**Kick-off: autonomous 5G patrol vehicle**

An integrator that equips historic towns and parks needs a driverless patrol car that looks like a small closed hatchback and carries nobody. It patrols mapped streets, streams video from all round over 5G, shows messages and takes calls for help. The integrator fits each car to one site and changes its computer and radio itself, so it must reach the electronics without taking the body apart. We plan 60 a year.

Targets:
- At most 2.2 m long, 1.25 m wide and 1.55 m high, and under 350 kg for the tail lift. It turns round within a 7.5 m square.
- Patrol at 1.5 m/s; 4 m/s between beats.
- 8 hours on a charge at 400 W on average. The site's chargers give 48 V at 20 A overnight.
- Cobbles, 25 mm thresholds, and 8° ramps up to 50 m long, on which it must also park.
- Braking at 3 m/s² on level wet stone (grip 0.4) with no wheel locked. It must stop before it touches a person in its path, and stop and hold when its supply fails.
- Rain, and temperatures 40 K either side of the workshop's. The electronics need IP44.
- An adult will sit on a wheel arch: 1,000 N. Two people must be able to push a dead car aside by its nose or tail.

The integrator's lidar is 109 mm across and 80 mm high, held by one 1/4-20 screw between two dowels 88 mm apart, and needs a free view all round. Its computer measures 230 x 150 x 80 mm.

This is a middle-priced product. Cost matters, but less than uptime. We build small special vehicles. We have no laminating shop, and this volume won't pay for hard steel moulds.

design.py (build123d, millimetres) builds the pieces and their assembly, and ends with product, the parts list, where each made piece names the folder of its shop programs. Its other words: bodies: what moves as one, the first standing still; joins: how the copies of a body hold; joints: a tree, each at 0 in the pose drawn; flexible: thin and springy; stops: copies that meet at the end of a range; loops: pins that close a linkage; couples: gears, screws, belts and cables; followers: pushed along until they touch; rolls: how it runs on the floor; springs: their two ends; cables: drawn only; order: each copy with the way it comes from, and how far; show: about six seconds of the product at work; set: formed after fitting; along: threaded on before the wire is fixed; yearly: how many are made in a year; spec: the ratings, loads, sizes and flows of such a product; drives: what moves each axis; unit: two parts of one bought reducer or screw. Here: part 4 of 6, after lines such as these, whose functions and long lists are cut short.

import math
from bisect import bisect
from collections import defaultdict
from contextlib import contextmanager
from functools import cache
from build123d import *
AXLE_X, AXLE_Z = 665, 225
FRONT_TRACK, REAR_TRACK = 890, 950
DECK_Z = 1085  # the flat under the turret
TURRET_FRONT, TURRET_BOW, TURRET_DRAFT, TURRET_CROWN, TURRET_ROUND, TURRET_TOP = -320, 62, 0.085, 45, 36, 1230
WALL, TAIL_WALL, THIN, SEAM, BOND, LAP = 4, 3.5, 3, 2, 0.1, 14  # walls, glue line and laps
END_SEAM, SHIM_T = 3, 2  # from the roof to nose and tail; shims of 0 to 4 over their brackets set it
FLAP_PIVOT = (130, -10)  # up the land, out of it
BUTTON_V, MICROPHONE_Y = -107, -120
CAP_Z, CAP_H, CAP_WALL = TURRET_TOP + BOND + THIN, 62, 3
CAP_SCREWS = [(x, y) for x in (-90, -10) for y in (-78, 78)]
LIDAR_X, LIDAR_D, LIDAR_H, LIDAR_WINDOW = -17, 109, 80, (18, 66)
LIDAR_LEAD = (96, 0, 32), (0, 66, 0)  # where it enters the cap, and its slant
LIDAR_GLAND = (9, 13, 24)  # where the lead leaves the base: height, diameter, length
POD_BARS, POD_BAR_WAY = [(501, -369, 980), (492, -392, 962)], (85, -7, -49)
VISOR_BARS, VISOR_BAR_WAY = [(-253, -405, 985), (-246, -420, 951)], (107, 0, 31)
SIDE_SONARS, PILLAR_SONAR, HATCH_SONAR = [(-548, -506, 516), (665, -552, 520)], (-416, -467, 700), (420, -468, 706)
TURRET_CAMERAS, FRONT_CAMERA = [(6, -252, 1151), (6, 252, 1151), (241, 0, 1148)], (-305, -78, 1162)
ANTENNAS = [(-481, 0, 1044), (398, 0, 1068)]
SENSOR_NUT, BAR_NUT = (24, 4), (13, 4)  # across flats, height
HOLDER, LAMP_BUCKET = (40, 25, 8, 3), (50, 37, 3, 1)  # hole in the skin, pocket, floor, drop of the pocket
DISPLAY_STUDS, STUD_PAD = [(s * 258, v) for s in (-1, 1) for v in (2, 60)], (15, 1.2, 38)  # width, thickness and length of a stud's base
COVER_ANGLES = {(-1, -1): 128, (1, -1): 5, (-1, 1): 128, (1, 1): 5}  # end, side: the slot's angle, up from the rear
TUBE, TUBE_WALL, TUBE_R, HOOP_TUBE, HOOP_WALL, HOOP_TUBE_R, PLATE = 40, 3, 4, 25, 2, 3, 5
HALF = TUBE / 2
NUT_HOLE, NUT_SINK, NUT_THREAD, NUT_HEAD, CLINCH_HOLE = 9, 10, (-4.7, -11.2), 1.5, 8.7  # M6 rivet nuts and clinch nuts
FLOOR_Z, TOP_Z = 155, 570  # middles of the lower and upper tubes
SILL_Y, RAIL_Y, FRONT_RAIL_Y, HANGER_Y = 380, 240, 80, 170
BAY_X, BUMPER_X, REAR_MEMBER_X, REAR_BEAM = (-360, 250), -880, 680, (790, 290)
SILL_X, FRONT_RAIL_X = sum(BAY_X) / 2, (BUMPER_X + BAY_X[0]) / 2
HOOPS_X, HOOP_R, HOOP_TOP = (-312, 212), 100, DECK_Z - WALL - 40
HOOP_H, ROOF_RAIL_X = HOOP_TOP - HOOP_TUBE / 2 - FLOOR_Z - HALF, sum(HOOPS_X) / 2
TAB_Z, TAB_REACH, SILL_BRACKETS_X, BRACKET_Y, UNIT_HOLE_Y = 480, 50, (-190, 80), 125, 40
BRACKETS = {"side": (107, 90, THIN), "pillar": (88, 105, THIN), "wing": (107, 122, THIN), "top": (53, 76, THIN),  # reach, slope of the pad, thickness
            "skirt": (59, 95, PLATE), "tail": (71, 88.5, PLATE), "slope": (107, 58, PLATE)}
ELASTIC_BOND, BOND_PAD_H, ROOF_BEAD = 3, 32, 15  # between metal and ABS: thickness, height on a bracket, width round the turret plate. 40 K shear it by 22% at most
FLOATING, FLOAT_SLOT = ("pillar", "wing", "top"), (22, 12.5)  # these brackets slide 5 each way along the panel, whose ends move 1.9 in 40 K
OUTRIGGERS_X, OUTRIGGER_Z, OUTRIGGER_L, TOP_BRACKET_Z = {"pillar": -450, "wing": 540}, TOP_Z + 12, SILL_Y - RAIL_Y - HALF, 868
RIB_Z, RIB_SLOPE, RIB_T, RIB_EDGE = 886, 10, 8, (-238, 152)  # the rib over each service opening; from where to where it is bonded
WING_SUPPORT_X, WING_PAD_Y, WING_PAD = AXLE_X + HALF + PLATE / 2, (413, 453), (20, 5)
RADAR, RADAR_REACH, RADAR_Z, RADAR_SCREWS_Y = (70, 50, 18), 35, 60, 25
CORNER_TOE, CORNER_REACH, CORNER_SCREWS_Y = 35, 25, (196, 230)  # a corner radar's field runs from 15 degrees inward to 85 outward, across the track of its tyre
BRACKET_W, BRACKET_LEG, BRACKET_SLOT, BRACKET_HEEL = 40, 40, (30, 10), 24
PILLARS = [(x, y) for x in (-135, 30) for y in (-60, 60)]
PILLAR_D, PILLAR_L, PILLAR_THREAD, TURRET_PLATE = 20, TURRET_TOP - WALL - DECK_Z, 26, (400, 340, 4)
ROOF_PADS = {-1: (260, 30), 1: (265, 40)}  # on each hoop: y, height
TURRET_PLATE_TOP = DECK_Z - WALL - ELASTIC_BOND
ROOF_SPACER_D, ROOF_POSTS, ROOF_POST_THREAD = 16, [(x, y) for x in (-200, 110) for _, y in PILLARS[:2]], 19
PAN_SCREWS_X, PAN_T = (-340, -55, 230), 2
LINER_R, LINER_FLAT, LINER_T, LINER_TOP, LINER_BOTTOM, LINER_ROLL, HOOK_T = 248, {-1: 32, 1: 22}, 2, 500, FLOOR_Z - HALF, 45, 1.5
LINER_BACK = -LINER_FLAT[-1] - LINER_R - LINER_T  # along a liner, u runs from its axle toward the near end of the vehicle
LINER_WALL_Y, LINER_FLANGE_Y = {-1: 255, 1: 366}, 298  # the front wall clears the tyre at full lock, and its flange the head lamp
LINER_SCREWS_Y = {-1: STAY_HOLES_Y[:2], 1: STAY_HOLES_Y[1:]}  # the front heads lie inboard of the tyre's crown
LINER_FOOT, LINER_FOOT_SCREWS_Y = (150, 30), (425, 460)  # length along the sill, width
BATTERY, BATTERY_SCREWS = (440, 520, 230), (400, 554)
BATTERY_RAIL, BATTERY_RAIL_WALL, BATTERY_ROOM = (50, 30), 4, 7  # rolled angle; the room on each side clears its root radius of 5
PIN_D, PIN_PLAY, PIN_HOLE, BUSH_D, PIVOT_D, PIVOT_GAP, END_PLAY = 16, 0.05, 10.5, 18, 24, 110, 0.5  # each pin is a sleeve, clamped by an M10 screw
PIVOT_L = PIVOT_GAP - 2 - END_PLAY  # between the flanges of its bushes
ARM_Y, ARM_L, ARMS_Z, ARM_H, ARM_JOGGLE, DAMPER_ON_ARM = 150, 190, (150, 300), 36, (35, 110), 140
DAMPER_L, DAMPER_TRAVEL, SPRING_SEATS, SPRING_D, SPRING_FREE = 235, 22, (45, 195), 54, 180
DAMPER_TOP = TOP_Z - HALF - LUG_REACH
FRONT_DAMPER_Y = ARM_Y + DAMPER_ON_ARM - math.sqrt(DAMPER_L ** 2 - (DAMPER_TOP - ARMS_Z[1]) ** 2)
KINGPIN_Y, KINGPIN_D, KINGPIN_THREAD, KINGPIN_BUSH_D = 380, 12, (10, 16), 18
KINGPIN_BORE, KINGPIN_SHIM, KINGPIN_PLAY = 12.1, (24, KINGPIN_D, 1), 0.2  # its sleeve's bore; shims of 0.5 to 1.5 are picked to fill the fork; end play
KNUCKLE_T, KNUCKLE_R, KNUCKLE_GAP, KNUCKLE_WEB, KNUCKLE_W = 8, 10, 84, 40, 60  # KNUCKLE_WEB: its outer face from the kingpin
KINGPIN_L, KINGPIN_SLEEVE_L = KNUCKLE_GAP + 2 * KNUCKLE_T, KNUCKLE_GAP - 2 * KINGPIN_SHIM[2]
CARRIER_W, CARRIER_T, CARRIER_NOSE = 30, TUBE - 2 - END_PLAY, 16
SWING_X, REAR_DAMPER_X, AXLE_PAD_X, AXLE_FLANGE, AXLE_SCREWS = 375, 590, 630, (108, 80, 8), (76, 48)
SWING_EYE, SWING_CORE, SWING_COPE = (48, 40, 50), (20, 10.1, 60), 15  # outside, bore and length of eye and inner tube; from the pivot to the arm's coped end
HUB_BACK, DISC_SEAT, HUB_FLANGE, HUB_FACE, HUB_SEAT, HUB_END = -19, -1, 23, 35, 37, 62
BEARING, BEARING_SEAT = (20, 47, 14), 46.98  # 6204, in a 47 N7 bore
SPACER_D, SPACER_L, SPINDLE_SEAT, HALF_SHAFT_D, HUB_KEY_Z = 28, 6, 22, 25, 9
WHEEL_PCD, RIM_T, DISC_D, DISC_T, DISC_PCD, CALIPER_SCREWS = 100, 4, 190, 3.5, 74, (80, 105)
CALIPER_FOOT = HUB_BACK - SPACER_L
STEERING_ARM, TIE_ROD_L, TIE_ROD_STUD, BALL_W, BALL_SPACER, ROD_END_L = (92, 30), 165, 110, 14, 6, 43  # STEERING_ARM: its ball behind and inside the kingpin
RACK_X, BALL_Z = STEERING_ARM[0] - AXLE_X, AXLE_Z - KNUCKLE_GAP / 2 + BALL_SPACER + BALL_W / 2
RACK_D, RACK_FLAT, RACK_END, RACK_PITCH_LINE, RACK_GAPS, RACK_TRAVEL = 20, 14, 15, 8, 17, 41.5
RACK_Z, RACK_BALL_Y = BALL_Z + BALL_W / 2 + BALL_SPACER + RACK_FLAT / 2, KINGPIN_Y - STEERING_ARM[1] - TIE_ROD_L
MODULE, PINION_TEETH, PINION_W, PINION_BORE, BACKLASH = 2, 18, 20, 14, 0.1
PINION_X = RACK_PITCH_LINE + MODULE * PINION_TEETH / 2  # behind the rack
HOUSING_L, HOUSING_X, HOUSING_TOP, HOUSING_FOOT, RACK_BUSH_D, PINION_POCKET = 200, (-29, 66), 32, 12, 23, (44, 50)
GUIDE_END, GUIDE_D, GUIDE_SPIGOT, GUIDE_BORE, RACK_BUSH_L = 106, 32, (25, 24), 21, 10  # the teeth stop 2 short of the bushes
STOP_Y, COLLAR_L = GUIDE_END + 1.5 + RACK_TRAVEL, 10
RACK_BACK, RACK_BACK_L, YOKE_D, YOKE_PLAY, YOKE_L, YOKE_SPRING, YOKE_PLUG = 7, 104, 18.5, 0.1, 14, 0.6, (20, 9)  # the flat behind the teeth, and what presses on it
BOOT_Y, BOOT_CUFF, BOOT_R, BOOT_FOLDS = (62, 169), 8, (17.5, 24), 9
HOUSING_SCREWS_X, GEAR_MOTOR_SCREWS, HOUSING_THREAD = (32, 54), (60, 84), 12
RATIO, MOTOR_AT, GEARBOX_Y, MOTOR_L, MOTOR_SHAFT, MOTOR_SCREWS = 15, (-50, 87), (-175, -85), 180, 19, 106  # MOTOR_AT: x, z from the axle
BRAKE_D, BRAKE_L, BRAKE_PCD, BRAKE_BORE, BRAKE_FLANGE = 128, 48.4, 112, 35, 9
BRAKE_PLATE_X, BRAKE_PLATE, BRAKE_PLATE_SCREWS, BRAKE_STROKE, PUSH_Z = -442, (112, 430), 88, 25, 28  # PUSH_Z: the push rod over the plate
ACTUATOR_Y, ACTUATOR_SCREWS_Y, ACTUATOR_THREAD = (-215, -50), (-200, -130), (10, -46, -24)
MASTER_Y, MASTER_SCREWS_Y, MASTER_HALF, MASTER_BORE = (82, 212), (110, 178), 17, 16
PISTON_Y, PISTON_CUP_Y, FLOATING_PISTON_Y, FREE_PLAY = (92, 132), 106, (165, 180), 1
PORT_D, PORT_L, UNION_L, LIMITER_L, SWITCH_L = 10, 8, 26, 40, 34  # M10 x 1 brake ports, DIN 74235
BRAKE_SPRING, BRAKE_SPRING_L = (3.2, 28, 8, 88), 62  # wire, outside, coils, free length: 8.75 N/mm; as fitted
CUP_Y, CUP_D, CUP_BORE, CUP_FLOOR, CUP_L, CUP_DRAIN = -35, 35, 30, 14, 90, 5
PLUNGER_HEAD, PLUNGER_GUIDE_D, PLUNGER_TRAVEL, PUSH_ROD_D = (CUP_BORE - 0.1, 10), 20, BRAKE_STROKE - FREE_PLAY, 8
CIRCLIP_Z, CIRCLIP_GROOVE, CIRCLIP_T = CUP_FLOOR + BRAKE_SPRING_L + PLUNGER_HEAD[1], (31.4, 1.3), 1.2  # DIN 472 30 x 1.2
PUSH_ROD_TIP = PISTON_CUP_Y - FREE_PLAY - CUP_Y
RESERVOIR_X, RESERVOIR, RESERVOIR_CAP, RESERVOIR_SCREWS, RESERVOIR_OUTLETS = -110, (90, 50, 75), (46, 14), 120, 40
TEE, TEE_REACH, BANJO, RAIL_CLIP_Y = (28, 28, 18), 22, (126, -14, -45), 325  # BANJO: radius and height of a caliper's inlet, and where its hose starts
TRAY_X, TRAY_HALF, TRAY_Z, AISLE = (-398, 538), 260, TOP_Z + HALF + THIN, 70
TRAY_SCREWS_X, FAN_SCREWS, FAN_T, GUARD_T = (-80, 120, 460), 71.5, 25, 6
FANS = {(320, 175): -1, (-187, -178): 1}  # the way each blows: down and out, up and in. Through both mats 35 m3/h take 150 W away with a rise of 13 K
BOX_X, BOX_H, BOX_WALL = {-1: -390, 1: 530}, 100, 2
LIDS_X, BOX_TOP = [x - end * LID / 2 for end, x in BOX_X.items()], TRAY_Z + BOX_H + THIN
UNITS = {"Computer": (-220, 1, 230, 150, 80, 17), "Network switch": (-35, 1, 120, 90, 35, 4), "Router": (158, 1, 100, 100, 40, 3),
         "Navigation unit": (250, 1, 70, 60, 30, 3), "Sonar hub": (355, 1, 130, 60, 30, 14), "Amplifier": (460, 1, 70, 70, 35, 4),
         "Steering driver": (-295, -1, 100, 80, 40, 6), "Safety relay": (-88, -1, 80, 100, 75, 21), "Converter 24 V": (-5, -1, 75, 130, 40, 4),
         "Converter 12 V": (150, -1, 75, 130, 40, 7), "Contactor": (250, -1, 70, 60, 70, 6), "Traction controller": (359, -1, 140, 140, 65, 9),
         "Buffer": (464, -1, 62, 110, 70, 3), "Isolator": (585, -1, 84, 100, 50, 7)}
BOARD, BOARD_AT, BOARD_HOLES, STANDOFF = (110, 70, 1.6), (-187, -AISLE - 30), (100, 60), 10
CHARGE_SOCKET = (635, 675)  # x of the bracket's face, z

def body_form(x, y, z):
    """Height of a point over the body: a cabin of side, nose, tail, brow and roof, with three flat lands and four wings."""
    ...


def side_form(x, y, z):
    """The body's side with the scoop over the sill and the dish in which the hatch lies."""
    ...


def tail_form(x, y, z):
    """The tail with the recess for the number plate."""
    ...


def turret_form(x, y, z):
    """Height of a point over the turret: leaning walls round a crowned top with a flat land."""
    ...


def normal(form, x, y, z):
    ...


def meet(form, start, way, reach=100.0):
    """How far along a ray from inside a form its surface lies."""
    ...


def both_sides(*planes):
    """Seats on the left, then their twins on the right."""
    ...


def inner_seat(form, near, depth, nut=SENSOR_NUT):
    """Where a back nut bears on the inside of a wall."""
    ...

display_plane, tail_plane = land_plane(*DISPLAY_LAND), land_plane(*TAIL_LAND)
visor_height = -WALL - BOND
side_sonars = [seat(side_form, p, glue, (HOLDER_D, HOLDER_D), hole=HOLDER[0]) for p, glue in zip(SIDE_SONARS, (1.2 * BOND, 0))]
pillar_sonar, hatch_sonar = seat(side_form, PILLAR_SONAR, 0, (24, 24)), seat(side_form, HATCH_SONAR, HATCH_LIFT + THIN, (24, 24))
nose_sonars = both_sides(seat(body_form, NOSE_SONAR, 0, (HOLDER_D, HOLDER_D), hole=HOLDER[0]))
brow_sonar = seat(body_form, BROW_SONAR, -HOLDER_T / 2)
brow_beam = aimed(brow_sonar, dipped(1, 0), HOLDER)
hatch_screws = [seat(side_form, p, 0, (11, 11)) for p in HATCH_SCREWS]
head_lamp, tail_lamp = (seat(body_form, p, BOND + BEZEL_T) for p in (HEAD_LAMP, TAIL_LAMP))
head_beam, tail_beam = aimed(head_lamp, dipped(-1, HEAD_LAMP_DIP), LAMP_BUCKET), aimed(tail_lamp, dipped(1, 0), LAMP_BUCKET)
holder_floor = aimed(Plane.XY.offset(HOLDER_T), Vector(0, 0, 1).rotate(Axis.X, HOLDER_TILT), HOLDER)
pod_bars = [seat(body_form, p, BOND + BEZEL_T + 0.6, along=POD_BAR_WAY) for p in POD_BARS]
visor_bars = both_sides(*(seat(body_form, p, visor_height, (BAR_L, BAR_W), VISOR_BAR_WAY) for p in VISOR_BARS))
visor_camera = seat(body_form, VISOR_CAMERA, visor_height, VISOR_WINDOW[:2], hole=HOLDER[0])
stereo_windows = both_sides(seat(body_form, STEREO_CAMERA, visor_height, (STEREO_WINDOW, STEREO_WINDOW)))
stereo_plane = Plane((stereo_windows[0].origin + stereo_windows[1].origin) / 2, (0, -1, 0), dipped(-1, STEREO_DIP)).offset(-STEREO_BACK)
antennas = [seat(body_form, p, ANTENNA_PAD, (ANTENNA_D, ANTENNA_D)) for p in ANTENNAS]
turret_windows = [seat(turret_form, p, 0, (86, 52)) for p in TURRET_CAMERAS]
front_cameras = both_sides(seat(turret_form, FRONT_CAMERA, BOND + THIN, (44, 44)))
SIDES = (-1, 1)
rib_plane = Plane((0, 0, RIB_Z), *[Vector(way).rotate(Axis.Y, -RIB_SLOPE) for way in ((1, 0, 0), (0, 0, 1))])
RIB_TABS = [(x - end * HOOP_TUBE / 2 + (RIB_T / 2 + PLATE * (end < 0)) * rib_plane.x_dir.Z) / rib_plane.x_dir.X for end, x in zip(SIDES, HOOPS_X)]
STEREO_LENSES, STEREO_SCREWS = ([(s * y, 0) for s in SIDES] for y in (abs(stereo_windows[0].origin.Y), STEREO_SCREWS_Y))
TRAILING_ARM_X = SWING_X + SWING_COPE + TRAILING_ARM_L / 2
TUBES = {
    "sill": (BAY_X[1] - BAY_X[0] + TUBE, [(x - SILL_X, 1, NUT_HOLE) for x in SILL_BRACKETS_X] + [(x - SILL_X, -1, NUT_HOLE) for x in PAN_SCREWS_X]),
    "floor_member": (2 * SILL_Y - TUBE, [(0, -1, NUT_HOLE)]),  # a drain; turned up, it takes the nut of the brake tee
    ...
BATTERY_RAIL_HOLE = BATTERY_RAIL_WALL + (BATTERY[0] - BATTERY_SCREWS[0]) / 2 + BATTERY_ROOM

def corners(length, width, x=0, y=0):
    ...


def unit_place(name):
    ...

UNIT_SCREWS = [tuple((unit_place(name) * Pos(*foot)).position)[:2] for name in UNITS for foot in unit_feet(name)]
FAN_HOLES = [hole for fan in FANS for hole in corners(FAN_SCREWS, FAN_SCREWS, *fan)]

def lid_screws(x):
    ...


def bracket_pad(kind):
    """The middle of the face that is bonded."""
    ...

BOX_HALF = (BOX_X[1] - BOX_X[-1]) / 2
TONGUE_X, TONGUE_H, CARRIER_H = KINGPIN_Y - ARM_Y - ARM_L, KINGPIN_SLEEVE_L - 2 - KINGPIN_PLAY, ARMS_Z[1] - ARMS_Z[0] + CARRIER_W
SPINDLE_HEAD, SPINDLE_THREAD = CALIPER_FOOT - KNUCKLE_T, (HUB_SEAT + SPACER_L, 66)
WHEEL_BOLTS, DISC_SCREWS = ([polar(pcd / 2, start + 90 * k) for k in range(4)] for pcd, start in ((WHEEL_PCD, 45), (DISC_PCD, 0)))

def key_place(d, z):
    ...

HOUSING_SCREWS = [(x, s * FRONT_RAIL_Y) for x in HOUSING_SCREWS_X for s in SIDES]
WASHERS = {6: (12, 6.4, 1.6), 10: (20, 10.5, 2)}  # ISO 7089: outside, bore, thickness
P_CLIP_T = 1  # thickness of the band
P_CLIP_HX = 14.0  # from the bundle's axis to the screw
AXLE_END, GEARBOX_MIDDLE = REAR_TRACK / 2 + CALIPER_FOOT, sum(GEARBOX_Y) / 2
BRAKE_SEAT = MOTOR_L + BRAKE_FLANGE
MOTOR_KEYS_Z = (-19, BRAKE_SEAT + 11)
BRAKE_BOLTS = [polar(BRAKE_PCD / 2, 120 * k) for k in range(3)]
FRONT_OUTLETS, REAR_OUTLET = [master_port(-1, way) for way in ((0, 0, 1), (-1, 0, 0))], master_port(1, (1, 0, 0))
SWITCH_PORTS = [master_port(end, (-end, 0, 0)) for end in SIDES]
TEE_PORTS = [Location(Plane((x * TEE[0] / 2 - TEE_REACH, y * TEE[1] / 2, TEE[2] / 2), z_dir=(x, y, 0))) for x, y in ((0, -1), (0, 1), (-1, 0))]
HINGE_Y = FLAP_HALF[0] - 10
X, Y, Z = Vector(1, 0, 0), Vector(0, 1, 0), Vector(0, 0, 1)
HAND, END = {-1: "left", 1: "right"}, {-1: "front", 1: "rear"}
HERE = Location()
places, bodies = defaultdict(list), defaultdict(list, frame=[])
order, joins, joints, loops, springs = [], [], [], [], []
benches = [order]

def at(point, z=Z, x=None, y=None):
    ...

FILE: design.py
def up(place, height):
    return place * Pos(0, 0, height)


def turned_over(place, height=0):
    return place * Location((0, 0, height), (180, 0, 0))


def numbers(vector):
    return [round(v, 4) + 0 for v in vector]


def fit(piece, place, on="frame"):
    """Notes a copy with its body, and gives its name."""
    places[piece].append(Location(place))
    bodies[on].append(f"{piece}-{len(places[piece])}")
    return bodies[on][-1]


def step(copies, way, travel):
    """The travel is a length, or that and the moves that follow it on the way out."""
    if isinstance(travel, tuple):
        benches[-1].append({"put": copies, "path": [numbers(move) for move in (way * travel[0], *travel[1:])]})
    else:
        benches[-1].append({"put": copies, "from": numbers(way.normalized()), "travel": travel})
    return copies


def join(how, copies, others):
    joins.extend([a, b, how] for a in copies for b in others)


def put(piece, *spots, on="frame", way=None, travel=60, **joined):
    """Copies go in one by one, along their own z if no way is given; weld=, glue= and the like name what they are joined to."""
    copies = [step([fit(piece, spot, on)], way or Plane(Location(spot)).z_dir, travel)[0] for spot in spots]
    for how, others in joined.items():
        join(how, copies, others)
    return copies


@contextmanager
def bench(name, way, travel):
    """What is put within it is built aside, and then goes in as one."""
    benches.append([])
    yield
    steps = benches.pop()
    benches[-1].append({"group": name, "steps": steps})
    step(["@" + name], way, travel)


def joint(name, kind, on, moves, point, axis, span=None, **more):
    joints.append({"name": name, "type": kind, "on": on, "moves": moves, "at": numbers(point), "axis": numbers(axis), **({"range": span} if span else {}), **more})


def across(x, z):
    return at((x, 0, z), Z, Y)


def lugs(piece, point, axis, gap, to, on="frame", way=None, **heading):
    """Two plates, one on each side of a gap."""
    for s in SIDES:
        put(piece, at(point + axis * s * gap / 2, axis * s, **heading), on=on, way=way, weld=to)


def pin(piece, point, axis, gap, on="frame"):
    """A screw through two plates and the sleeve between them, and its nut."""
    put(piece, at(point + axis * (gap / 2 + PLATE), axis), on=on, travel=gap + 32)
    put("Pivot nut", at(point - axis * (gap / 2 + PLATE), -axis), on=on, travel=20)


def bushes(piece, point, axis, length, into, on):
    put(piece, *[at(point + axis * s * length / 2, axis * s) for s in SIDES], on=on, travel=30, press=into)


def pivot_tube(point, axis, on):
    return put("Pivot tube", at(point - axis * PIVOT_L / 2, axis), on=on, travel=120)


def journal(point, axis, gap, on="frame"):
    put("Pivot sleeve" if gap == PIVOT_GAP else "Eye sleeve", at(point - axis * gap / 2, axis), on=on, travel=gap + 10)


def damper(hand, end, foot, head, axis, carried_by, way):
    name, kind, along = f"{hand} {END[end]}", END[end].title(), (head - foot).normalized()
    place, body, rod = at(foot, along, axis), f"{name} damper", f"{name} damper rod"
    with bench(body, way, 70):
        rubber = [fit("Bump rubber", up(place, SPRING_SEATS[0]), rod)] if end > 0 else []
        spring = step([fit(f"{kind} damper body", place, body), fit(f"{kind} damper rod", place, rod), *rubber,
                       fit(f"{kind} spring", up(place, SPRING_SEATS[0]), body)], way, 70)[-1]
        journal(head, axis, TUBE)
        journal(foot, axis, TUBE, carried_by)
    pin("Eye screw", head, axis, TUBE)
    joint(f"{name} damper eye", "hinge", "frame", body, head, axis, [-6, 6])
    joint(f"{name} spring", "slide", body, rod, foot, along, [-DAMPER_TRAVEL, DAMPER_TRAVEL])  # the damper's own stops end the wheel's travel
    loops.append({"between": [rod, carried_by], "at": numbers(foot), "axis": numbers(axis)})
    springs.append({"copy": spring, "from": [rod, numbers(foot + along * SPRING_SEATS[0])], "to": [body, numbers(foot + along * SPRING_SEATS[1])]})


# The frame, in its jig
POST_Z, FLOOR_TOP = (FLOOR_Z + TOP_Z) / 2, FLOOR_Z + HALF
floor = put("Floor member", *[across(x, FLOOR_Z) for x in BAY_X])
sills = put("Sill", *[Pos(SILL_X, s * SILL_Y, FLOOR_Z) for s in SIDES], weld=floor)
front_rails = put("Front rail", *[Pos(FRONT_RAIL_X, s * FRONT_RAIL_Y, FLOOR_Z) for s in SIDES], weld=floor[:1])
bumper = put("Bumper beam", across(BUMPER_X, FLOOR_Z), weld=front_rails)
front_posts = [put("Post", at((-AXLE_X, s * FRONT_RAIL_Y, POST_Z), Y * s, Z), way=Z, weld=[rail])[0] for s, rail in zip(SIDES, front_rails)]
put("Bulkhead", *[at((-AXLE_X + s * PIVOT_GAP / 2, 0, 0), X * s, y=Z) for s in SIDES], way=Z, weld=front_rails)
posts = [put("Post", *[at((x, s * RAIL_Y, POST_Z), Y * s, Z) for s in SIDES], way=Z, weld=[member]) for x, member in zip(BAY_X, floor)]
swing_member = put("Floor member", turned_over(across(BAY_X[1] + TUBE, AXLE_Z)), way=X, weld=posts[1])
battery_rails = put("Battery rail", *[at((SILL_X + s * (BATTERY_SCREWS[0] / 2 + BATTERY_RAIL_HOLE), 0, FLOOR_TOP), Z, Y * s) for s in SIDES], weld=sills)
rails = [put("Upper rail", Pos(0, s * RAIL_Y, TOP_Z), weld=pair)[0] for s, pair in zip(SIDES, zip(*posts))]
members = put("Cross member", *[across(x, TOP_Z) for x in (-AXLE_X, *BAY_X, REAR_MEMBER_X)], weld=rails)
join("weld", members[:1], front_posts)
hangers = put("Hanger", *[at((0, s * HANGER_Y + PLATE / 2, 0), -Y, X) for s in SIDES], way=-Z, weld=members[3:])
rear_beam = put("Bumper beam", across(*REAR_BEAM), way=-Z, weld=hangers)
stays, tabs, side_tabs = {}, {}, []
for s, rail in zip(SIDES, rails):
    lugs("Swing lug", Vector(SWING_X, s * RAIL_Y, AXLE_Z), Y, SWING_CORE[2], swing_member, way=X, x=X)
    lugs("Damper lug", Vector(-AXLE_X, s * FRONT_DAMPER_Y, DAMPER_TOP), X, TUBE, members[:1], y=-Z)
    lugs("Damper lug", Vector(REAR_DAMPER_X, s * RAIL_Y, DAMPER_TOP), Y, TUBE, [rail], y=-Z)
    stays[s] = put("Liner stay", *[at((end * AXLE_X, 0, 0), Z, Y * s) for end in SIDES], way=Y * s, weld=[rail])
    for end, stay in zip(SIDES, stays[s]):
        put(f"{END[end].title()} wing support", at((end * WING_SUPPORT_X - s * PLATE / 2, 0, 0), X * s, Y * s), way=Y * s, weld=[rail, stay])
    for end in SIDES:
        root = at((end * (AXLE_X + LINER_BACK), 0, FLOOR_Z), Y * s, X * end)
        foot = put("Liner foot", root, weld=[sills[s > 0]])
        side_tabs += [(foot, root * at((-THIN, 0, y), -X)) for y in LINER_FOOT_SCREWS_Y]
    for x in OUTRIGGERS_X.values():
        root = at((x, s * (RAIL_Y + HALF), OUTRIGGER_Z - PLATE), Z, Y * s)
        side_tabs.append((put("Outrigger", root, way=Y * s, weld=[rail]), turned_over(root * Pos(OUTRIGGER_L, 0))))
reservoir_place = Pos(RESERVOIR_X, RAIL_Y + HALF + TAB_REACH, OUTRIGGER_Z)
for s in SIDES:
    root = reservoir_place * at((s * RESERVOIR_SCREWS / 2, -TAB_REACH, -PLATE), Z, Y)
    side_tabs.append((put("Hoop tab", root, way=Y, weld=rails[1:]), turned_over(root * Pos(TAB_REACH, 0))))
hoops = put("Hoop", *[Pos(x, 0, FLOOR_TOP) for x in HOOPS_X], travel=500, weld=sills)
for _, y in PILLARS[:2]:
    roof_rail = put("Roof rail", Pos(ROOF_RAIL_X, y, HOOP_TOP - HOOP_TUBE / 2), weld=hoops)
    for piece, spots in (("Roof spacer", PILLARS), ("Roof post", ROOF_POSTS)):
        put(piece, *[Pos(*spot, HOOP_TOP) for spot in spots if spot[1] == y], weld=roof_rail)
for end, x, hoop in zip(SIDES, HOOPS_X, hoops):
    tabs[end] = put("Hoop tab", *[at((x - end * HOOP_TUBE / 2, s * SILL_Y, TAB_Z - PLATE), Z, X * -end) for s in SIDES], way=X * -end, weld=[hoop])
for s in SIDES:
    for end, u, hoop in zip(SIDES, RIB_TABS, hoops):
        root = at(rib_plane.from_local_coords((u, s * SILL_Y, RIB_T / 2)), rib_plane.z_dir, rib_plane.x_dir * -end)
        side_tabs.append((put("Hoop tab", root, way=X * -end, weld=[hoop]), root * Pos(TAB_REACH, 0, PLATE)))
    root = Pos(HOOPS_X[1] + HOOP_TUBE / 2, s * SILL_Y, TOP_BRACKET_Z)
    side_tabs.append((put("Outrigger", root, way=X, weld=hoops[1:]), root * Pos(OUTRIGGER_L, 0, PLATE)))


# Its nuts go in after it is coated
def rivet_nuts(wall, way, *points):
    put("Rivet nut", *[at(point, way) for point in points], travel=15, stake=[wall])


def hose_clip(place, on="frame"):
    step([fit(part, place * Pos(-P_CLIP_HX, 0), on) for part in ("Hose clip", "Clip lining")], Plane(place).z_dir, 30)
    put("Sheet screw", up(place, 2 * P_CLIP_T + 0.2), on=on, travel=30)


TABS_X = [x - end * (HOOP_TUBE / 2 + TAB_REACH) for end, x in zip(SIDES, HOOPS_X)]
post_clips = {s: at((-AXLE_X, s * (FRONT_RAIL_Y + HALF), POST_Z), Y * s, -Z) for s in SIDES}
arm_clips = {s: Pos(TRAILING_ARM_X, s * RAIL_Y, AXLE_Z + HALF) for s in SIDES}
rail_clips = [at((SILL_X + end * BATTERY_SCREWS[0] / 2, RAIL_CLIP_Y, FLOOR_TOP), -Z, Y) for end in SIDES]
for k, s in enumerate(SIDES):
    rivet_nuts(sills[k], Z, *[(x, s * SILL_Y, FLOOR_TOP) for x in SILL_BRACKETS_X])
    rivet_nuts(sills[k], -Z, *[(x, s * SILL_Y, FLOOR_Z - HALF) for x in PAN_SCREWS_X])
    rivet_nuts(front_rails[k], Z, *[(FRONT_RAIL_X + x, s * FRONT_RAIL_Y, FLOOR_TOP) for x, *_ in TUBES["front_rail"][1]])
    rivet_nuts(rails[k], Z, *[(x, s * RAIL_Y, TOP_Z + HALF) for x in TRAY_SCREWS_X])
    rivet_nuts(front_posts[k], Y * s, post_clips[s].position)
    for member, place in zip(bumper + rear_beam + members, places["Bumper beam"] + places["Cross member"]):
        x, _, z = place.position
        rivet_nuts(member, -Z, (x, s * BRACKET_Y, z - HALF))
        if member not in members[:-1]:
            rivet_nuts(member, Z, (x, s * UNIT_HOLE_Y, z + HALF))
        if member not in members:
            rivet_nuts(member, Z, *[(x, s * y, z + HALF) for y in CORNER_SCREWS_Y])
    for end, stay, rail, x in zip(SIDES, stays[s], battery_rails, TABS_X):
        rivet_nuts(stay, -Z, *[(end * AXLE_X, s * y, LINER_TOP) for y in LINER_SCREWS_Y[end]])
        put("Clinch nut", at((SILL_X + end * BATTERY_SCREWS[0] / 2, s * BATTERY_SCREWS[1] / 2, FLOOR_TOP), -Z), press=[rail])
        put("Clinch nut", at((x, s * SILL_Y, TAB_Z - PLATE), -Z), press=[tabs[end][k]])
    hose_clip(post_clips[s])
for rail, clip in zip(battery_rails, rail_clips):
    put("Clinch nut", turned_over(clip, -BATTERY_RAIL_WALL), press=[rail])
    hose_clip(clip)
rivet_nuts(swing_member[0], Z, (BAY_X[1] + TUBE, 0, AXLE_Z + HALF))
for tab, place in side_tabs:
    put("Clinch nut", place, travel=20, press=tab)

# Front suspension
for s, hand in HAND.items():
    carrier, knuckle, kingpin = f"{hand} carrier", f"{hand} knuckle", Vector(-AXLE_X, s * KINGPIN_Y, AXLE_Z)
    arms = [f"{hand} lower wishbone", f"{hand} upper wishbone"]
    inner, outer = ([Vector(-AXLE_X, s * y, z) for z in ARMS_Z] for y in (ARM_Y, ARM_Y + ARM_L))
    foot = inner[1] + Y * s * DAMPER_ON_ARM
    damper(hand, -1, foot, Vector(-AXLE_X, s * FRONT_DAMPER_Y, DAMPER_TOP), X, arms[1], -Z)
    for arm, point in zip(arms[::-1], inner[::-1]):
        with bench(arm, -Z, 250):
            barrel = pivot_tube(point, X, arm)
            cheeks = put("Wishbone cheek", *[at(point + X * k * (HALF + PLATE / 2), X * k, Y * s) for k in SIDES], on=arm, weld=barrel)
            for piece in ["Lower web"] if arm == arms[0] else ["Upper web", "Wishbone bridge"]:
                put(piece, at(point - Z * PLATE / 2, Z, Y * s), on=arm, weld=cheeks)
            bushes("Pivot bush", point, X, PIVOT_L, barrel, arm)
            journal(point, X, PIVOT_GAP)
        pin("Pivot screw", point, X, PIVOT_GAP)
        joint(arm, "hinge", "frame", arm, point, X * s, [-9.5, 9.5])
    pin("Eye screw", foot, X, TUBE, arms[1])
    with bench(carrier, Y * s, 80):
        upright = put("Carrier", at(kingpin - Y * s * TONGUE_X, X * s, Y * s), on=carrier)
        for arm, point in zip(arms, outer):
            bushes("Pivot bush", point, X, CARRIER_T, upright, carrier)
            journal(point, X, TUBE, arm)
        bushes("Kingpin bush", kingpin, Z, TONGUE_H, upright, carrier)
        put("Kingpin sleeve", at(kingpin - Z * KINGPIN_SLEEVE_L / 2), on=knuckle, travel=100)
    for arm, point in zip(arms, outer):
        pin("Eye screw", point, X, TUBE, arm)
    joint(carrier, "hinge", arms[0], carrier, outer[0], X * s, [-9.5, 9.5])
    loops.append({"between": [arms[1], carrier], "at": numbers(outer[1]), "axis": numbers(X)})
    with bench(knuckle, Y * s, 90):
        fork = put(f"{hand.title()} knuckle", at(kingpin, Z, Y * s), on=knuckle)
        put("Spindle", at((-AXLE_X, s * FRONT_TRACK / 2, AXLE_Z), Y * s), on=knuckle, way=Y * -s, travel=160, press=fork)
    put("Kingpin shim", *[at(kingpin + Z * k * KINGPIN_SLEEVE_L / 2, Z * k) for k in SIDES], on=knuckle, way=-X)
    head, tail = (at(kingpin + way * KINGPIN_L / 2, way) for way in (Z, -Z))
    put("Kingpin shim", head, on=knuckle)
    put("Kingpin", up(head, KINGPIN_SHIM[2]), on=knuckle, travel=125)
    put("Kingpin washer", tail, on=knuckle, travel=25)
    put("Kingpin nut", up(tail, WASHERS[10][2]), on=knuckle, travel=25)
    joint(f"{hand} kingpin", "hinge", carrier, knuckle, kingpin, Z, sorted([-32 * s, 25 * s]))

# Service brake
brake_place = Pos(BRAKE_PLATE_X, 0, FLOOR_TOP + PLATE)
cup_place, tee_place = brake_place * at((0, CUP_Y, PUSH_Z), Y, Z), Pos(BAY_X[1] + TUBE, 0, AXLE_Z + HALF)
spring_ends = [up(cup_place, CUP_FLOOR + length) for length in (0, BRAKE_SPRING_L)]
with bench("service brake", Z, 500):
    put("Brake plate", up(brake_place, -PLATE))
    step([fit("Actuator case", brake_place), fit("Actuator rod", brake_place, "brake rod")], Z, 60)
    put("Jam nut", turned_over(cup_place), on="brake rod", way=Y)
    with bench("spring link", Y, 40):
        cup = put("Spring cup", cup_place, on="brake rod")
        limiting = put("Brake spring", spring_ends[0], on="brake rod", travel=90)
        put("Push rod", cup_place, on="push rod")
        put("Cup circlip", up(cup_place, CIRCLIP_Z), on="brake rod", snap=cup)
    step([fit("Master cylinder", brake_place), fit("Master piston", brake_place, "master piston")], Y, 60)
    put("Flange screw", *[turned_over(brake_place * Pos(0, y), -PLATE) for y in ACTUATOR_SCREWS_Y + MASTER_SCREWS_Y])
    put("Pressure switch", *[brake_place * port for port in SWITCH_PORTS], travel=12)
put("Plate screw", *[brake_place * Pos(*corner) for corner in corners(BRAKE_PLATE_SCREWS, 2 * FRONT_RAIL_Y)], travel=30)
past_member = (12, Z * 100, X * -90, Z * 400)
put("Pressure limiter", brake_place * REAR_OUTLET, travel=past_member)
put("Brake tee", tee_place, travel=(60, X * 150, Z * 400))
put("Plate screw", up(tee_place, PLATE), travel=30)
front_unions, rear_union = [brake_place * port for port in FRONT_OUTLETS], up(brake_place * REAR_OUTLET, LIMITER_L)
tee_unions = [tee_place * port for port in TEE_PORTS]
put("Hose union", *front_unions, *tee_unions, travel=12)
put("Hose union", rear_union, travel=past_member)
put("Reservoir", reservoir_place)  # behind the right hatch, 200 above the highest brake line
put("Sheet screw", *[reservoir_place * Pos(s * RESERVOIR_SCREWS / 2, 0, THIN) for s in SIDES])
joint("brake", "slide", "frame", "brake rod", cup_place.position, Y, [0, BRAKE_STROKE])
joint("brake spring", "slide", "brake rod", "push rod", spring_ends[1].position, -Y, [0, PLUNGER_TRAVEL])
joint("master piston", "slide", "frame", "master piston", up(cup_place, PUSH_ROD_TIP).position, Y, [0, BRAKE_STROKE - FREE_PLAY])
springs.append({"copy": limiting[0], "from": ["brake rod", numbers(spring_ends[0].position)], "to": ["push rod", numbers(spring_ends[1].position)]})

# Steering
RACK_AT = Vector(RACK_X, 0, RACK_Z)
pinion_place = Pos(RACK_AT + X * PINION_X)
with bench("steering gear", Z, 450):
    housing = put("Rack housing", Pos(RACK_AT))
    for s in SIDES:
        guide = put("Rack guide", at(RACK_AT, Y * s), press=housing)
        put("Rack bush", at(RACK_AT + Y * s * GUIDE_END, Y * s), travel=30, press=guide)
    rack = put("Rack", at(RACK_AT, Y, X), on="rack", travel=320)
    put("Stop collar", *[at(RACK_AT + Y * s * STOP_Y, Y * s) for s in SIDES], on="rack", clamp=rack)
    for piece, depth in (("Yoke", 0), ("Yoke spring", YOKE_L), ("Yoke plug", YOKE_L + YOKE_SPRING)):
        put(piece, at(RACK_AT - X * (RACK_BACK + depth), -X))
    for s in SIDES:
        boot = put("Rack boot", at(RACK_AT, Y * s), on="rack", travel=150, crimp=rack)  # the other ear clamp holds it on its guide
        springs.append({"copy": boot[0], "from": ["frame", numbers(RACK_AT + Y * s * BOOT_Y[0])], "to": ["rack", numbers(RACK_AT + Y * s * BOOT_Y[1])]})
put("Housing screw", *[Pos(RACK_X + x, y, FLOOR_TOP + HOUSING_FOOT) for x, y in HOUSING_SCREWS])
with bench("steering motor", Z, 400):
    step([fit("Gear motor case", up(pinion_place, HOUSING_TOP)), fit("Gear motor shaft", pinion_place, "pinion")], Z, 60)
    put("Pinion key", pinion_place * key_place(PINION_BORE, 0), on="pinion")
    put("Pinion", pinion_place, on="pinion", way=-Z)
    put("Large washer", turned_over(pinion_place, -PINION_W / 2), on="pinion")
    put("Hub screw", turned_over(pinion_place, -PINION_W / 2 - 1.6), on="pinion")
put("Plate screw", *[pinion_place * Pos(x, y, HOUSING_TOP + 8) for x, y in corners(*GEAR_MOTOR_SCREWS)])
STEERING_TURN = math.degrees(RACK_TRAVEL / (MODULE * PINION_TEETH / 2))
joint("steering", "hinge", "frame", "pinion", pinion_place.position, Z, [-STEERING_TURN, STEERING_TURN])
joint("rack", "slide", "frame", "rack", RACK_AT, Y, [-RACK_TRAVEL, RACK_TRAVEL])
for s, hand in HAND.items():
    rod = f"{hand} tie rod"
    ends = [(Vector(RACK_X, s * RACK_BALL_Y, BALL_Z), s, "rack", -1), (Vector(RACK_X, s * (RACK_BALL_Y + TIE_ROD_L), BALL_Z), -s, f"{hand} knuckle", 1)]
    with bench(rod, X, 50):
        put("Tie rod", at(ends[0][0] + Y * s * (TIE_ROD_L + TIE_ROD_STUD) / 2, Y * s), on=rod)
        for (ball, inward, body, _), nut, eye in zip(ends, ("Left-hand jam nut", "Jam nut"), ("Left-hand rod end", "Rod end")):
            put(nut, at(ball + Y * inward * ROD_END_L, Y * inward), on=rod, way=Y * -inward)
            step([fit(eye, at(ball, Z, Y * inward), rod), fit(f"{eye} ball", Pos(ball), body)], Y * -inward, 30)
    for (ball, _, body, side), bolt, grip in zip(ends, ("Rack bolt", "Knuckle bolt"), (RACK_FLAT, KNUCKLE_T)):
        put("Ball spacer", *[at(ball + Z * k * BALL_W / 2, Z * k) for k in SIDES], on=body, way=X)
        put(bolt, at(ball + Z * side * (BALL_W / 2 + BALL_SPACER), Z * side), on=body, travel=58)
        put("Pivot nut", at(ball - Z * side * (BALL_W / 2 + BALL_SPACER + grip), Z * -side), on=body, travel=20)
    joint(rod, "ball", "rack", rod, ends[0][0], Y * s, {"tilt": [-15, 15], "lean": [-15, 15], "turn": [-5, 5]})
    loops.append({"between": [rod, ends[1][2]], "type": "ball", "at": numbers(ends[1][0]), "axis": numbers(Z)})

# Rear axle
AXLE = "rear axle"
for s, hand in HAND.items():
    pivot, foot = Vector(SWING_X, s * RAIL_Y, AXLE_Z), Vector(REAR_DAMPER_X, s * RAIL_Y, DAMPER_TOP - DAMPER_L)
    with bench(f"{hand} trailing arm", -Z, 150):
        arm = put("Trailing arm", Pos(TRAILING_ARM_X, s * RAIL_Y, AXLE_Z), on=AXLE)
        eye_place = at(pivot - Y * SWING_EYE[2] / 2, Y)
        barrel = put("Swing eye", eye_place, on=AXLE, way=-X, weld=arm)
        put("Axle flange", at((AXLE_PAD_X - AXLE_FLANGE[2], s * RAIL_Y, AXLE_Z), X, Y), on=AXLE, weld=arm)
        lugs("Damper lug", foot, Y, TUBE, arm, AXLE, y=Z)
        join("press", step([fit("Swing bush", eye_place, AXLE), fit("Swing bush core", at(pivot - Y * SWING_CORE[2] / 2, Y))], Y, 70)[:1], barrel)
        put("Rivet nut", arm_clips[s], on=AXLE, travel=15, stake=arm)
        hose_clip(arm_clips[s], AXLE)
    pin("Swing screw", pivot, Y * s, SWING_CORE[2])
    damper(hand, 1, foot, foot + Z * DAMPER_L, Y * s, AXLE, -X)
    pin("Eye screw", foot, Y * s, TUBE, AXLE)
joint("rear swing", "hinge", "frame", AXLE, (SWING_X, 0, AXLE_Z), -Y, [-5.8, 5.8])
motor_place = at((AXLE_X + MOTOR_AT[0], GEARBOX_Y[1], AXLE_Z + MOTOR_AT[1]), Y, (MOTOR_AT[0], 0, MOTOR_AT[1]))
wheel_places = {(end, s): at((end * AXLE_X, s * (FRONT_TRACK if end < 0 else REAR_TRACK) / 2, AXLE_Z), Y * s, X.rotate(Axis.Y, -angle))
                for (end, s), angle in COVER_ANGLES.items()}
with bench("drive axle", -Z, 300):
    step([fit("Axle housing", Pos(AXLE_X, 0, AXLE_Z), AXLE), fit("Axle input", motor_place, "rotor"),
          fit("Differential", at((AXLE_X, GEARBOX_MIDDLE, AXLE_Z), Y), "differential"),
          *[fit(f"{hand.title()} half shaft", wheel_places[1, s], f"{hand} rear wheel") for s, hand in HAND.items()]], Z, 60)
    with bench("traction motor", Y, 33):
        step([fit("Motor case", motor_place, AXLE), fit("Motor rotor", motor_place, "rotor")], Z, 60)
        put("Motor key", *[motor_place * key_place(MOTOR_SHAFT, z) for z in MOTOR_KEYS_Z], on="rotor")
        put("Brake flange", up(motor_place, MOTOR_L), on=AXLE)
        magnet = step([fit("Brake body", up(motor_place, BRAKE_SEAT), AXLE), fit("Brake rotor", up(motor_place, BRAKE_SEAT), "rotor"),
                       fit("Brake seal", up(motor_place, MOTOR_L + 2), AXLE)], Y, 60)[:1]
        put("Brake cap", up(motor_place, BRAKE_SEAT + BRAKE_L), on=AXLE, press=magnet)
        put("Brake screw", *[motor_place * Pos(x, y, BRAKE_SEAT + BRAKE_L) for x, y in BRAKE_BOLTS], on=AXLE, travel=80)
    put("Flange screw", *[motor_place * Pos(x, y, 8) for x, y in corners(MOTOR_SCREWS, MOTOR_SCREWS)], on=AXLE)
put("Axle screw", *[at((AXLE_PAD_X - AXLE_FLANGE[2], y, z), -X) for s in SIDES for y, z in corners(*AXLE_SCREWS, s * RAIL_Y, AXLE_Z)], on=AXLE)
joint("traction", "hinge", AXLE, "differential", (AXLE_X, GEARBOX_MIDDLE, AXLE_Z), -Y)
joint("rotor", "hinge", AXLE, "rotor", motor_place.position, -Y)

# Hubs, discs and calipers
for (end, s), place in wheel_places.items():
    wheel, fixed = f"{HAND[s]} {END[end]} wheel", f"{HAND[s]} knuckle" if end < 0 else AXLE
    if end < 0:
        put("Spindle collar", up(place, CALIPER_FOOT), on=fixed, travel=100)
    else:
        put("Hub key", place * key_place(HALF_SHAFT_D, HUB_KEY_Z), on=wheel, travel=20)
    with bench(f"{HAND[s]} {END[end]} hub", Y * s, 100):
        shell = put(f"{END[end].title()} hub", place, on=wheel)
        if end < 0:
            for z, way in ((HUB_BACK, -s), (HUB_SEAT - BEARING[2], s)):
                join("press", step([fit("Outer ring", up(place, z), wheel), fit("Inner ring", up(place, z), fixed)], Y * way, 60)[:1], shell)
                if z == HUB_BACK:
                    put("Bearing spacer", up(place, z + BEARING[2]), on=fixed, travel=80)
        put("Brake disc", turned_over(place, DISC_SEAT), on=wheel)
        put("Hub screw", *[turned_over(place * Pos(*hole), DISC_SEAT - DISC_T) for hole in DISC_SCREWS], on=wheel)
    put("Spindle collar" if end < 0 else "Hub washer", up(place, HUB_SEAT), on=fixed if end < 0 else wheel)
    put("Hub nut", up(place, HUB_SEAT + SPACER_L), on=fixed if end < 0 else wheel)
    forward = at(place.position, Y * s, -X)
    put("Caliper", forward, on=fixed, way=-X)
    put("Flange screw", *[turned_over(forward * Pos(r, 0), SPINDLE_HEAD) for r in CALIPER_SCREWS], on=fixed, travel=30)
    joint(wheel, "hinge", fixed, wheel, place.position, -Y)
    with bench(f"{wheel} house", Y * s, 300):
        liner = put(f"{wheel.capitalize()} liner", at((end * AXLE_X, 0, 0), Z, X * end))
        for piece, y in [("Front liner flange", LINER_FLANGE_Y)] * (end < 0) + [(f"{END[end].title()} liner wall", LINER_WALL_Y[end])]:
            put(piece, up(at((end * AXLE_X, s * (y + LINER_T / 2), 0), Y * -end, X * end), -LINER_T / 2), way=Y * -s, weld=liner)
    put("Sheet screw", *[at((end * AXLE_X, s * y, LINER_TOP - LINER_T), -Z) for y in LINER_SCREWS_Y[end]], travel=30)
    feet = [at((end * (AXLE_X + LINER_BACK + LINER_T), s * y, FLOOR_Z), X * end) for y in LINER_FOOT_SCREWS_Y]
    put("Large washer", *feet, travel=30)
    put("Sheet screw", *[up(foot, 1.6) for foot in feet], travel=30)

# Battery and electronics
put("Belly pan", Pos(0, 0, FLOOR_Z - HALF - PAN_T), way=-Z)
put("Sheet screw", *[at((x, s * SILL_Y, FLOOR_Z - HALF - PAN_T), -Z) for x in PAN_SCREWS_X for s in SIDES])
battery_place = Pos(SILL_X, 0, FLOOR_TOP + BATTERY_RAIL_WALL)
put("Battery", battery_place, way=-Y, travel=750)
put("Sheet screw", *[battery_place * Pos(x, y, 4) for x, y in corners(*BATTERY_SCREWS)])
ENTRY_Z = TRAY_Z + BOX_H / 2

with bench("electronics box", Z, (20, X * 1100)):
    tray = put("Tray", Pos(0, 0, TRAY_Z - THIN))  # tray, walls and top are TIG welded all round
    put("Unit nut", *[at((x, y, TRAY_Z - THIN), -Z) for x, y in UNIT_SCREWS], travel=15, press=tray)
    walls = put("Box wall", *[at((BOX_X[1] - BOX_HALF, 0, ENTRY_Z), Y * end, X * end) for end in SIDES], way=Z, travel=120, weld=tray)
    join("weld", walls[:1], walls[1:])
    box_top = put("Box top", Pos(0, 0, BOX_TOP - THIN), weld=walls)
    lid_holes = [Pos(*hole, BOX_TOP) for x in LIDS_X for hole in lid_screws(x)]
    put("Lid nut", *lid_holes, travel=15, stake=box_top)
    for end, wall in zip(SIDES, walls):
        put(f"{END[end].title()} cable grommet", at((BOX_X[end], 0, ENTRY_Z), X * end, y=Z), snap=[wall])
    for (x, y), blows in FANS.items():
        put("Fan", up(at((x, y, TRAY_Z + FAN_T / 2), Z * blows, X), -FAN_T / 2), way=Z, travel=(48, Y * -0.2 * y, Z * 100))
        put("Fan guard", at((x, y, TRAY_Z - THIN), -Z))
    put("Fan screw", *[at((x, y, TRAY_Z - THIN - GUARD_T), -Z) for x, y in FAN_HOLES])
    for x, y in FAN_HOLES:
        put("Fan nut", Pos(x, y, TRAY_Z + FAN_T), travel=(15, Y * -0.2 * y, Z * 100))
    for name, (_, side, *_) in UNITS.items():
        put(name, unit_place(name), travel=(5, Y * side * -30, Z * 120))
    put("Unit screw", *[Pos(x, y, TRAY_Z + THIN) for x, y in UNIT_SCREWS], travel=120)
    feet = [Pos(x, y, TRAY_Z) for x, y in corners(*BOARD_HOLES, *BOARD_AT)]
    put("Standoff", *feet, travel=100)
    put("Body board", Pos(*BOARD_AT, TRAY_Z + STANDOFF), travel=100)
    put("Board screw", *[turned_over(foot, -THIN) for foot in feet], *[up(foot, STANDOFF + BOARD[2]) for foot in feet])
    put("Lid gasket", *[Pos(x, 0, BOX_TOP) for x in LIDS_X], glue=box_top)
put("Sheet screw", *[Pos(x, s * RAIL_Y, TRAY_Z) for x in TRAY_SCREWS_X for s in SIDES])
for x in LIDS_X:
    put("Box lid", Pos(x, 0, BOX_TOP + NUT_HEAD), travel=(20, X * (ROOF_RAIL_X - x), Y * -800))
put("Sheet screw", *[up(hole, NUT_HEAD + THIN) for hole in lid_holes], travel=30)
put("Speaker", Pos(BUMPER_X, 0, FLOOR_TOP))
put("Socket bracket", HERE)
put("Sheet screw", *[Pos(REAR_MEMBER_X, s * UNIT_HOLE_Y, TRAY_Z) for s in SIDES], travel=30)
radars = {}
for end, x, top in ((-1, BUMPER_X, FLOOR_TOP), (1, REAR_BEAM[0], REAR_BEAM[1] + HALF)):
    mounts = [(0, "middle", "Radar bracket", RADAR_REACH, Vector(x, 0, top + THIN * (end < 0)), (-UNIT_HOLE_Y, UNIT_HOLE_Y))]  # in front, on the speaker's foot
    mounts += [(s, hand, "Corner bracket", CORNER_REACH, Vector(x, s * CORNER_SCREWS_Y[1], top), [s * y for y in CORNER_SCREWS_Y]) for s, hand in HAND.items()]
    for s, name, piece, reach, foot, screws in mounts:
        ahead = (X * end).rotate(Axis.Z, end * s * CORNER_TOE)
        radars[end, s] = at(foot + ahead * (reach + THIN / 2) + Z * RADAR_Z, ahead, Z.cross(ahead) * end * (-s or 1))
        with bench(f"{name} {END[end]} radar", Z, 40):
            put(piece, at(foot, Z, ahead))
            put("Radar", radars[end, s])
            put("Unit screw", *[turned_over(radars[end, s] * Pos(k * RADAR_SCREWS_Y, 0), -THIN) for k in SIDES])
        put("Bracket screw", *[Pos(x, y, foot.Z + THIN) for y in screws], travel=30)
charge_place = at((CHARGE_SOCKET[0], 0, CHARGE_SOCKET[1]), X)
put("Charge socket", charge_place)
put("Socket nut", turned_over(charge_place, -THIN))


# Body. Sponge strips close the seams from behind, so that each panel comes off alone; the belly pan drains.
def bracket_place(kind, form, hole, heading, rising, depth):
    """A bracket turns square to its panel. One that is clamped slides on its slot until its bond is pressed home."""
    start = Vector(hole) + rising * BRACKET_LEG / 2
    n = normal(form, *(start + heading * meet(form, tuple(start), tuple(heading))))
    plane = Plane(hole, (n.X, n.Y, 0), rising)
    if kind in FLOATING:
        return Location(plane)
    middle = plane.from_local_coords(bracket_pad(kind).offset(ELASTIC_BOND).origin)
    return Location(plane) * Pos((meet(form, tuple(middle), tuple(n), 0.0) - depth + BOND) / n.dot(plane.x_dir), 0)


@contextmanager
def panel(piece, way, travel, form, mounts, wall=WALL):
    """A panel gets its fittings on the bench, and its brackets in a jig that copies the frame's nuts; then it is screwed to the frame."""
    with bench(piece.lower(), way, travel):
        shell = put(piece, HERE)
        yield shell
        for kind, hole, rising in mounts:
            on_skirt = kind == "skirt"
            base = put(f"{HAND[round(way.Y)].title()} {kind} foot", HERE, way=-way, glue=shell) if kind in OUTRIGGERS_X else shell
            place = bracket_place(kind, form, hole, way, rising, wall + on_skirt * (WALL + BOND))
            pad = put("Bond pad", place * Location(bracket_pad(kind)), way=-way, travel=travel, glue=["Front skirt-1"] if on_skirt else base)
            put(f"{kind.title()} bracket", place, way=-way, travel=travel, glue=pad)
    for kind, hole, rising in mounts:
        reach, thickness = min(hole[2] - 90, 150) if rising == Z else 30, BRACKETS[kind][2]
        if kind == "side":  # through the service opening
            reach = (BOX_TOP - hole[2], way * 200)
        elif kind == "slope":  # in front through the wheel arch, ahead of the damper; behind from below, beside the wheel house
            outward = Y * math.copysign(1, hole[1])
            moves = (outward * 195, way * 60, Z * -400) if hole[0] > 0 else (way * 90, Z * -18, outward * 500)
            put("Shim", at(hole, Z, way), way=-way, travel=(60, Z * -reach, way * 60, *moves))
            reach = (reach, *moves) if hole[0] > 0 else reach
        elif thickness == PLATE:
            inward = Y * -math.copysign(1, hole[1])
            put("Shim", at(hole, Z, -inward), way=inward, travel=20)
        elif kind in FLOATING:  # the screw is tight on two washers that stand in the slot, 0.2 higher than the bracket
            put("Float washer", *[up(at(hole, -rising), k * WASHERS[6][2]) for k in range(2)], travel=reach)
            thickness = 2 * WASHERS[6][2]
        put("Large washer", up(at(hole, -rising), thickness), travel=reach)
        put("Bracket screw" if thickness == PLATE else "Plate screw", up(at(hole, -rising), thickness + 1.6), travel=reach)


def on_side(s, *planes):
    return both_sides(*planes)[len(planes):] if s > 0 else planes


def fitted(piece, seats, backs, nut="Sensor nut"):
    """Lamps and sensors go in from outside, and a nut holds each from behind."""
    for front, back in zip(seats, backs):
        put(piece, front)
        put(nut, turned_over(Location(back)), travel=36)


def in_holders(piece, holder, seats, shell):
    for plane in seats:
        place = at(plane.origin, plane.z_dir, Z.cross(plane.z_dir))
        put(holder, place, glue=shell)
        fitted(piece, [held(plane)], [up(held(plane), -HOLDER[2])])


def held(plane):
    """Where the sensor sits in the holder on that seat."""
    return at(plane.origin, plane.z_dir, Z.cross(plane.z_dir)) * Location(holder_floor)


def lamp(kind, s, plane, beam, shell):
    surround = put(f"{HAND[s].title()} {kind.lower()} bezel", HERE, way=on_side(s, plane)[0].z_dir, glue=shell)
    fitted(f"{kind} lamp", on_side(s, beam), on_side(s, beam.offset(-LAMP_BUCKET[2])))
    put(f"{HAND[s].title()} {kind.lower()} lens", HERE, way=on_side(s, plane)[0].z_dir, glue=surround)


for s, hand in HAND.items():
    mounts = [("side", (x, s * SILL_Y, z), -Z) for xs, z in ((SILL_BRACKETS_X, FLOOR_TOP), (TABS_X, TAB_Z)) for x in xs]
    mounts += [(kind, (x, s * SILL_Y, OUTRIGGER_Z), -Z) for kind, x in OUTRIGGERS_X.items()]
    mounts.append(("top", (HOOPS_X[1] + HOOP_TUBE / 2 + OUTRIGGER_L, s * SILL_Y, TOP_BRACKET_Z), Z))
    with panel(f"{hand.title()} side panel", Y * s, 250, side_form, mounts) as shell:
        put(f"{hand.title()} side band", HERE, way=Y * s, glue=shell)
        put(f"{hand.title()} hatch seal", HERE, way=Y * s, glue=shell)
        put(f"{hand.title()} seam seal", HERE, way=Y * -s, glue=shell)
        put("Cant rib", at(rib_plane.offset(-s * RIB_T / 2).origin, rib_plane.z_dir * s, rib_plane.x_dir), way=Y * -s, glue=shell)
        in_holders("Dark sonar", "Dark sonar holder", on_side(s, *side_sonars), shell)
        fitted("Sonar", on_side(s, pillar_sonar), on_side(s, inner_seat(side_form, PILLAR_SONAR, WALL)))
        put("Well nut", *on_side(s, *hatch_screws), press=shell)  # its screw also swells it behind the panel
    for end, u in zip(SIDES, RIB_TABS):
        place = turned_over(rib_plane * Pos(u - end * TAB_REACH, s * SILL_Y), -RIB_T / 2)
        put("Large washer", place)
        put("Bracket screw", up(place, 1.6))

for (end, (y, _)), x, hoop in zip(ROOF_PADS.items(), HOOPS_X, hoops):  # the roof's shoulders rest on them
    put(f"{END[end].title()} roof pad", *[Pos(x, s * y, HOOP_TOP) for s in SIDES], glue=[hoop])
with bench("roof", Z, 420):
    shell = put("Roof", HERE)
    bead = put("Roof bond", Pos(0, 0, TURRET_PLATE_TOP), way=-Z, travel=350, glue=shell)
    put("Turret plate", Pos(0, 0, TURRET_PLATE_TOP - TURRET_PLATE[2]), way=-Z, travel=350, glue=bead)
    put("Brow seal", HERE, way=-X - Z, glue=shell)
    visor = put("Visor", HERE, way=-Z, travel=300, glue=shell)
    in_holders("Visor camera", "Camera holder", [visor_camera], visor)
    put("Stereo window", *stereo_windows, glue=visor)
    put("Stereo holder", HERE, way=X - Z / 2, glue=visor)
    put("Stereo camera", stereo_plane, way=-stereo_plane.z_dir, travel=(20, X * 100, Z * -250))
    put("Stereo screw", *[turned_over(stereo_plane * Pos(*hole), -THIN) for hole in STEREO_SCREWS], travel=30)
    fitted("Light bar", visor_bars, both_sides(*(inner_seat(body_form, p, THIN - visor_height, BAR_NUT) for p in VISOR_BARS)), "Bar nut")
    for s, hand in HAND.items():
        put(f"{hand.title()} shoulder pod", HERE, way=Z + Y * s, glue=shell)
        fitted("Light bar", on_side(s, *pod_bars), on_side(s, *(inner_seat(body_form, p, WALL, BAR_NUT) for p in POD_BARS)), "Bar nut")
    for name, plane in zip(END.values(), antennas):
        put("Antenna seal", plane, glue=put(f"{name.title()} antenna pad", HERE, way=plane.z_dir, glue=shell))
    fitted("Antenna", antennas, [inner_seat(body_form, p, WALL) for p in ANTENNAS])
    for s, hand in HAND.items():
        put(f"{hand.title()} brow holder", HERE, way=on_side(s, brow_sonar)[0].z_dir, glue=shell)
        fitted("Sonar", on_side(s, brow_beam), on_side(s, brow_beam.offset(-HOLDER[2])))
    studs = [turned_over(display_plane * Pos(*stud), -WALL - BOND / 2) for stud in DISPLAY_STUDS]
    put("Display stud", *studs, glue=shell)
    put("Display", display_plane, way=-display_plane.z_dir, travel=400)
    put("Display nut", *[up(stud, STUD_PAD[1] + THIN) for stud in studs])
    border = put("Display frame", display_plane.offset(BOND / 2), glue=shell)
    put("Display window", display_plane.offset(BOND / 2), glue=border)
    put("Turret gasket", Pos(0, 0, DECK_Z), glue=shell)
put("Flange screw", *[Pos(x, y, TURRET_PLATE_TOP) for x, y in ROOF_POSTS])

lidar_place, grommet_place = Pos(LIDAR_X, 0, CAP_Z + CAP_H), Pos(0, 0, CAP_Z) * Location(*LIDAR_LEAD)
gland_place = lidar_place * at((LIDAR_D / 2, 0, LIDAR_GLAND[0]), X)
with bench("turret", Z, 60):
    shell = put("Turret housing", HERE)
    mask = put("Turret mask", HERE, way=Z - X, glue=shell)
    fitted("Camera", front_cameras, both_sides(inner_seat(turret_form, FRONT_CAMERA, WALL)))
    for window, point in zip(turret_windows, TURRET_CAMERAS):
        put("Camera bezel", window, glue=shell)
        fitted("Camera", [window.offset(THIN)], [inner_seat(turret_form, point, WALL)])
    put("Cap gasket", Pos(0, 0, CAP_Z), glue=mask)
    put("Turret pillar", *[Pos(x, y, DECK_Z) for x, y in PILLARS], way=-Z, travel=160)
    put("Pillar washer", *[Pos(x, y, CAP_Z) for x, y in PILLARS])
    put("Pillar screw", *[Pos(x, y, CAP_Z + 2) for x, y in PILLARS])
    with bench("lidar", Z, 60):
        put("Grommet", grommet_place, press=put("Turret cap", Pos(0, 0, CAP_Z)))
        step([fit("Lidar case", lidar_place), fit("Lidar window", lidar_place), fit("Lidar gland", gland_place), fit("Lidar head", lidar_place, "lidar head")], Z, 60)
        put("Lidar screw", turned_over(lidar_place, -6), travel=80)
    put("Cap screw", *[at((x, y, TURRET_TOP - WALL), -Z) for x, y in CAP_SCREWS], travel=180)
put("Roof screw", *[at((x, y, HOOP_TOP - HOOP_WALL), -Z) for x, y in PILLARS], travel=(280, Y * -650))
for place in [at((HOOPS_X[0], y, HOOP_TOP - HOOP_TUBE / 2), Y, y=Z) for y in (100, 225)] + [at((HOOPS_X[0], SILL_Y, z), Z, y=Y) for z in (800, 910)]:
    order.append({"put": [fit("Cable tie", place)], "in_place": "tied"})
    join("tie", order[-1]["put"], hoops[:1])  # a ratchet strap
joint("lidar", "hinge", "frame", "lidar head", lidar_place.position, Z)


def end_mounts(*members):
    return [(kind, (x, s * BRACKET_Y, z - HALF - SHIM_T), Z) for kind, x, z in members for s in SIDES]


with panel("Nose", -X, 550, body_form, end_mounts(("slope", -AXLE_X, TOP_Z), ("skirt", BUMPER_X, FLOOR_Z))) as shell:
    apron = put("Front skirt", HERE, way=X - Z, glue=shell)
    put("Visor seal", HERE, way=X, travel=300, glue=shell)
    in_holders("Sonar", "Sonar holder", nose_sonars, shell)
    for s, hand in HAND.items():
        lamp("Head", s, head_lamp, head_beam, shell)
        put(f"{hand.title()} nose lip", HERE, way=Y * s - X - Z, glue=apron)
        put(f"{hand.title()} nose pad", HERE, way=X - Z, glue=shell)

flap_plane = tail_plane.offset(WALL - TAIL_WALL)
flap_place, button_place, microphone_place = Location(flap_plane), tail_plane * Pos(0, BUTTON_V, BOND / 2), tail_plane * Pos(MICROPHONE_Y, BUTTON_V, BOND / 2)
with panel("Tail", X, 400, tail_form, end_mounts(("slope", REAR_MEMBER_X, TOP_Z), ("tail", *REAR_BEAM)), TAIL_WALL) as shell:
    apron = put("Rear skirt", HERE, way=-X - Z, glue=shell)
    for s, hand in HAND.items():
        lamp("Tail", s, tail_lamp, tail_beam, shell)
        put(f"{hand.title()} tail lip", HERE, way=Y * s + X - Z, glue=apron)
        put(f"{hand.title()} tail pad", HERE, way=-X - Z, glue=shell)
    fascia = put("Button panel", tail_plane.offset(BOND / 2), glue=shell)
    put("Stop button", up(button_place, THIN))
    put("Button nut", turned_over(button_place))
    put("Microphone", microphone_place, way=-X, glue=fascia)
    put("Lock keeper", turned_over(flap_place * Pos(0, -29), -WALL - 0.1), glue=shell)
    lid = put("Flap", up(flap_place, -WALL), on="flap")
    put("Lock barrel", flap_place, on="flap")
    put("Lock nut", flap_place, on="flap", way=-tail_plane.z_dir)
    put("Lock plug", flap_place, on="lock plug", way=-tail_plane.z_dir)
    for s in SIDES:
        place = at(flap_plane.from_local_coords((s * HINGE_Y, *FLAP_PIVOT)), Y * s, tail_plane.y_dir)
        base, leaf = step([fit("Hinge base", place), fit("Hinge leaf", place, "flap")], -tail_plane.z_dir, 60)
        joins += [[base, shell[0], "glue"], [leaf, lid[0], "glue"]]
joint("lock", "hinge", "flap", "lock plug", tail_plane.origin, tail_plane.z_dir, [0, 90])
joint("flap", "hinge", "frame", "flap", flap_plane.from_local_coords((0, *FLAP_PIVOT)), -Y, [0, 80], after={"lock": 90}, holds_by=["Hinge base-1", "Hinge leaf-1"])
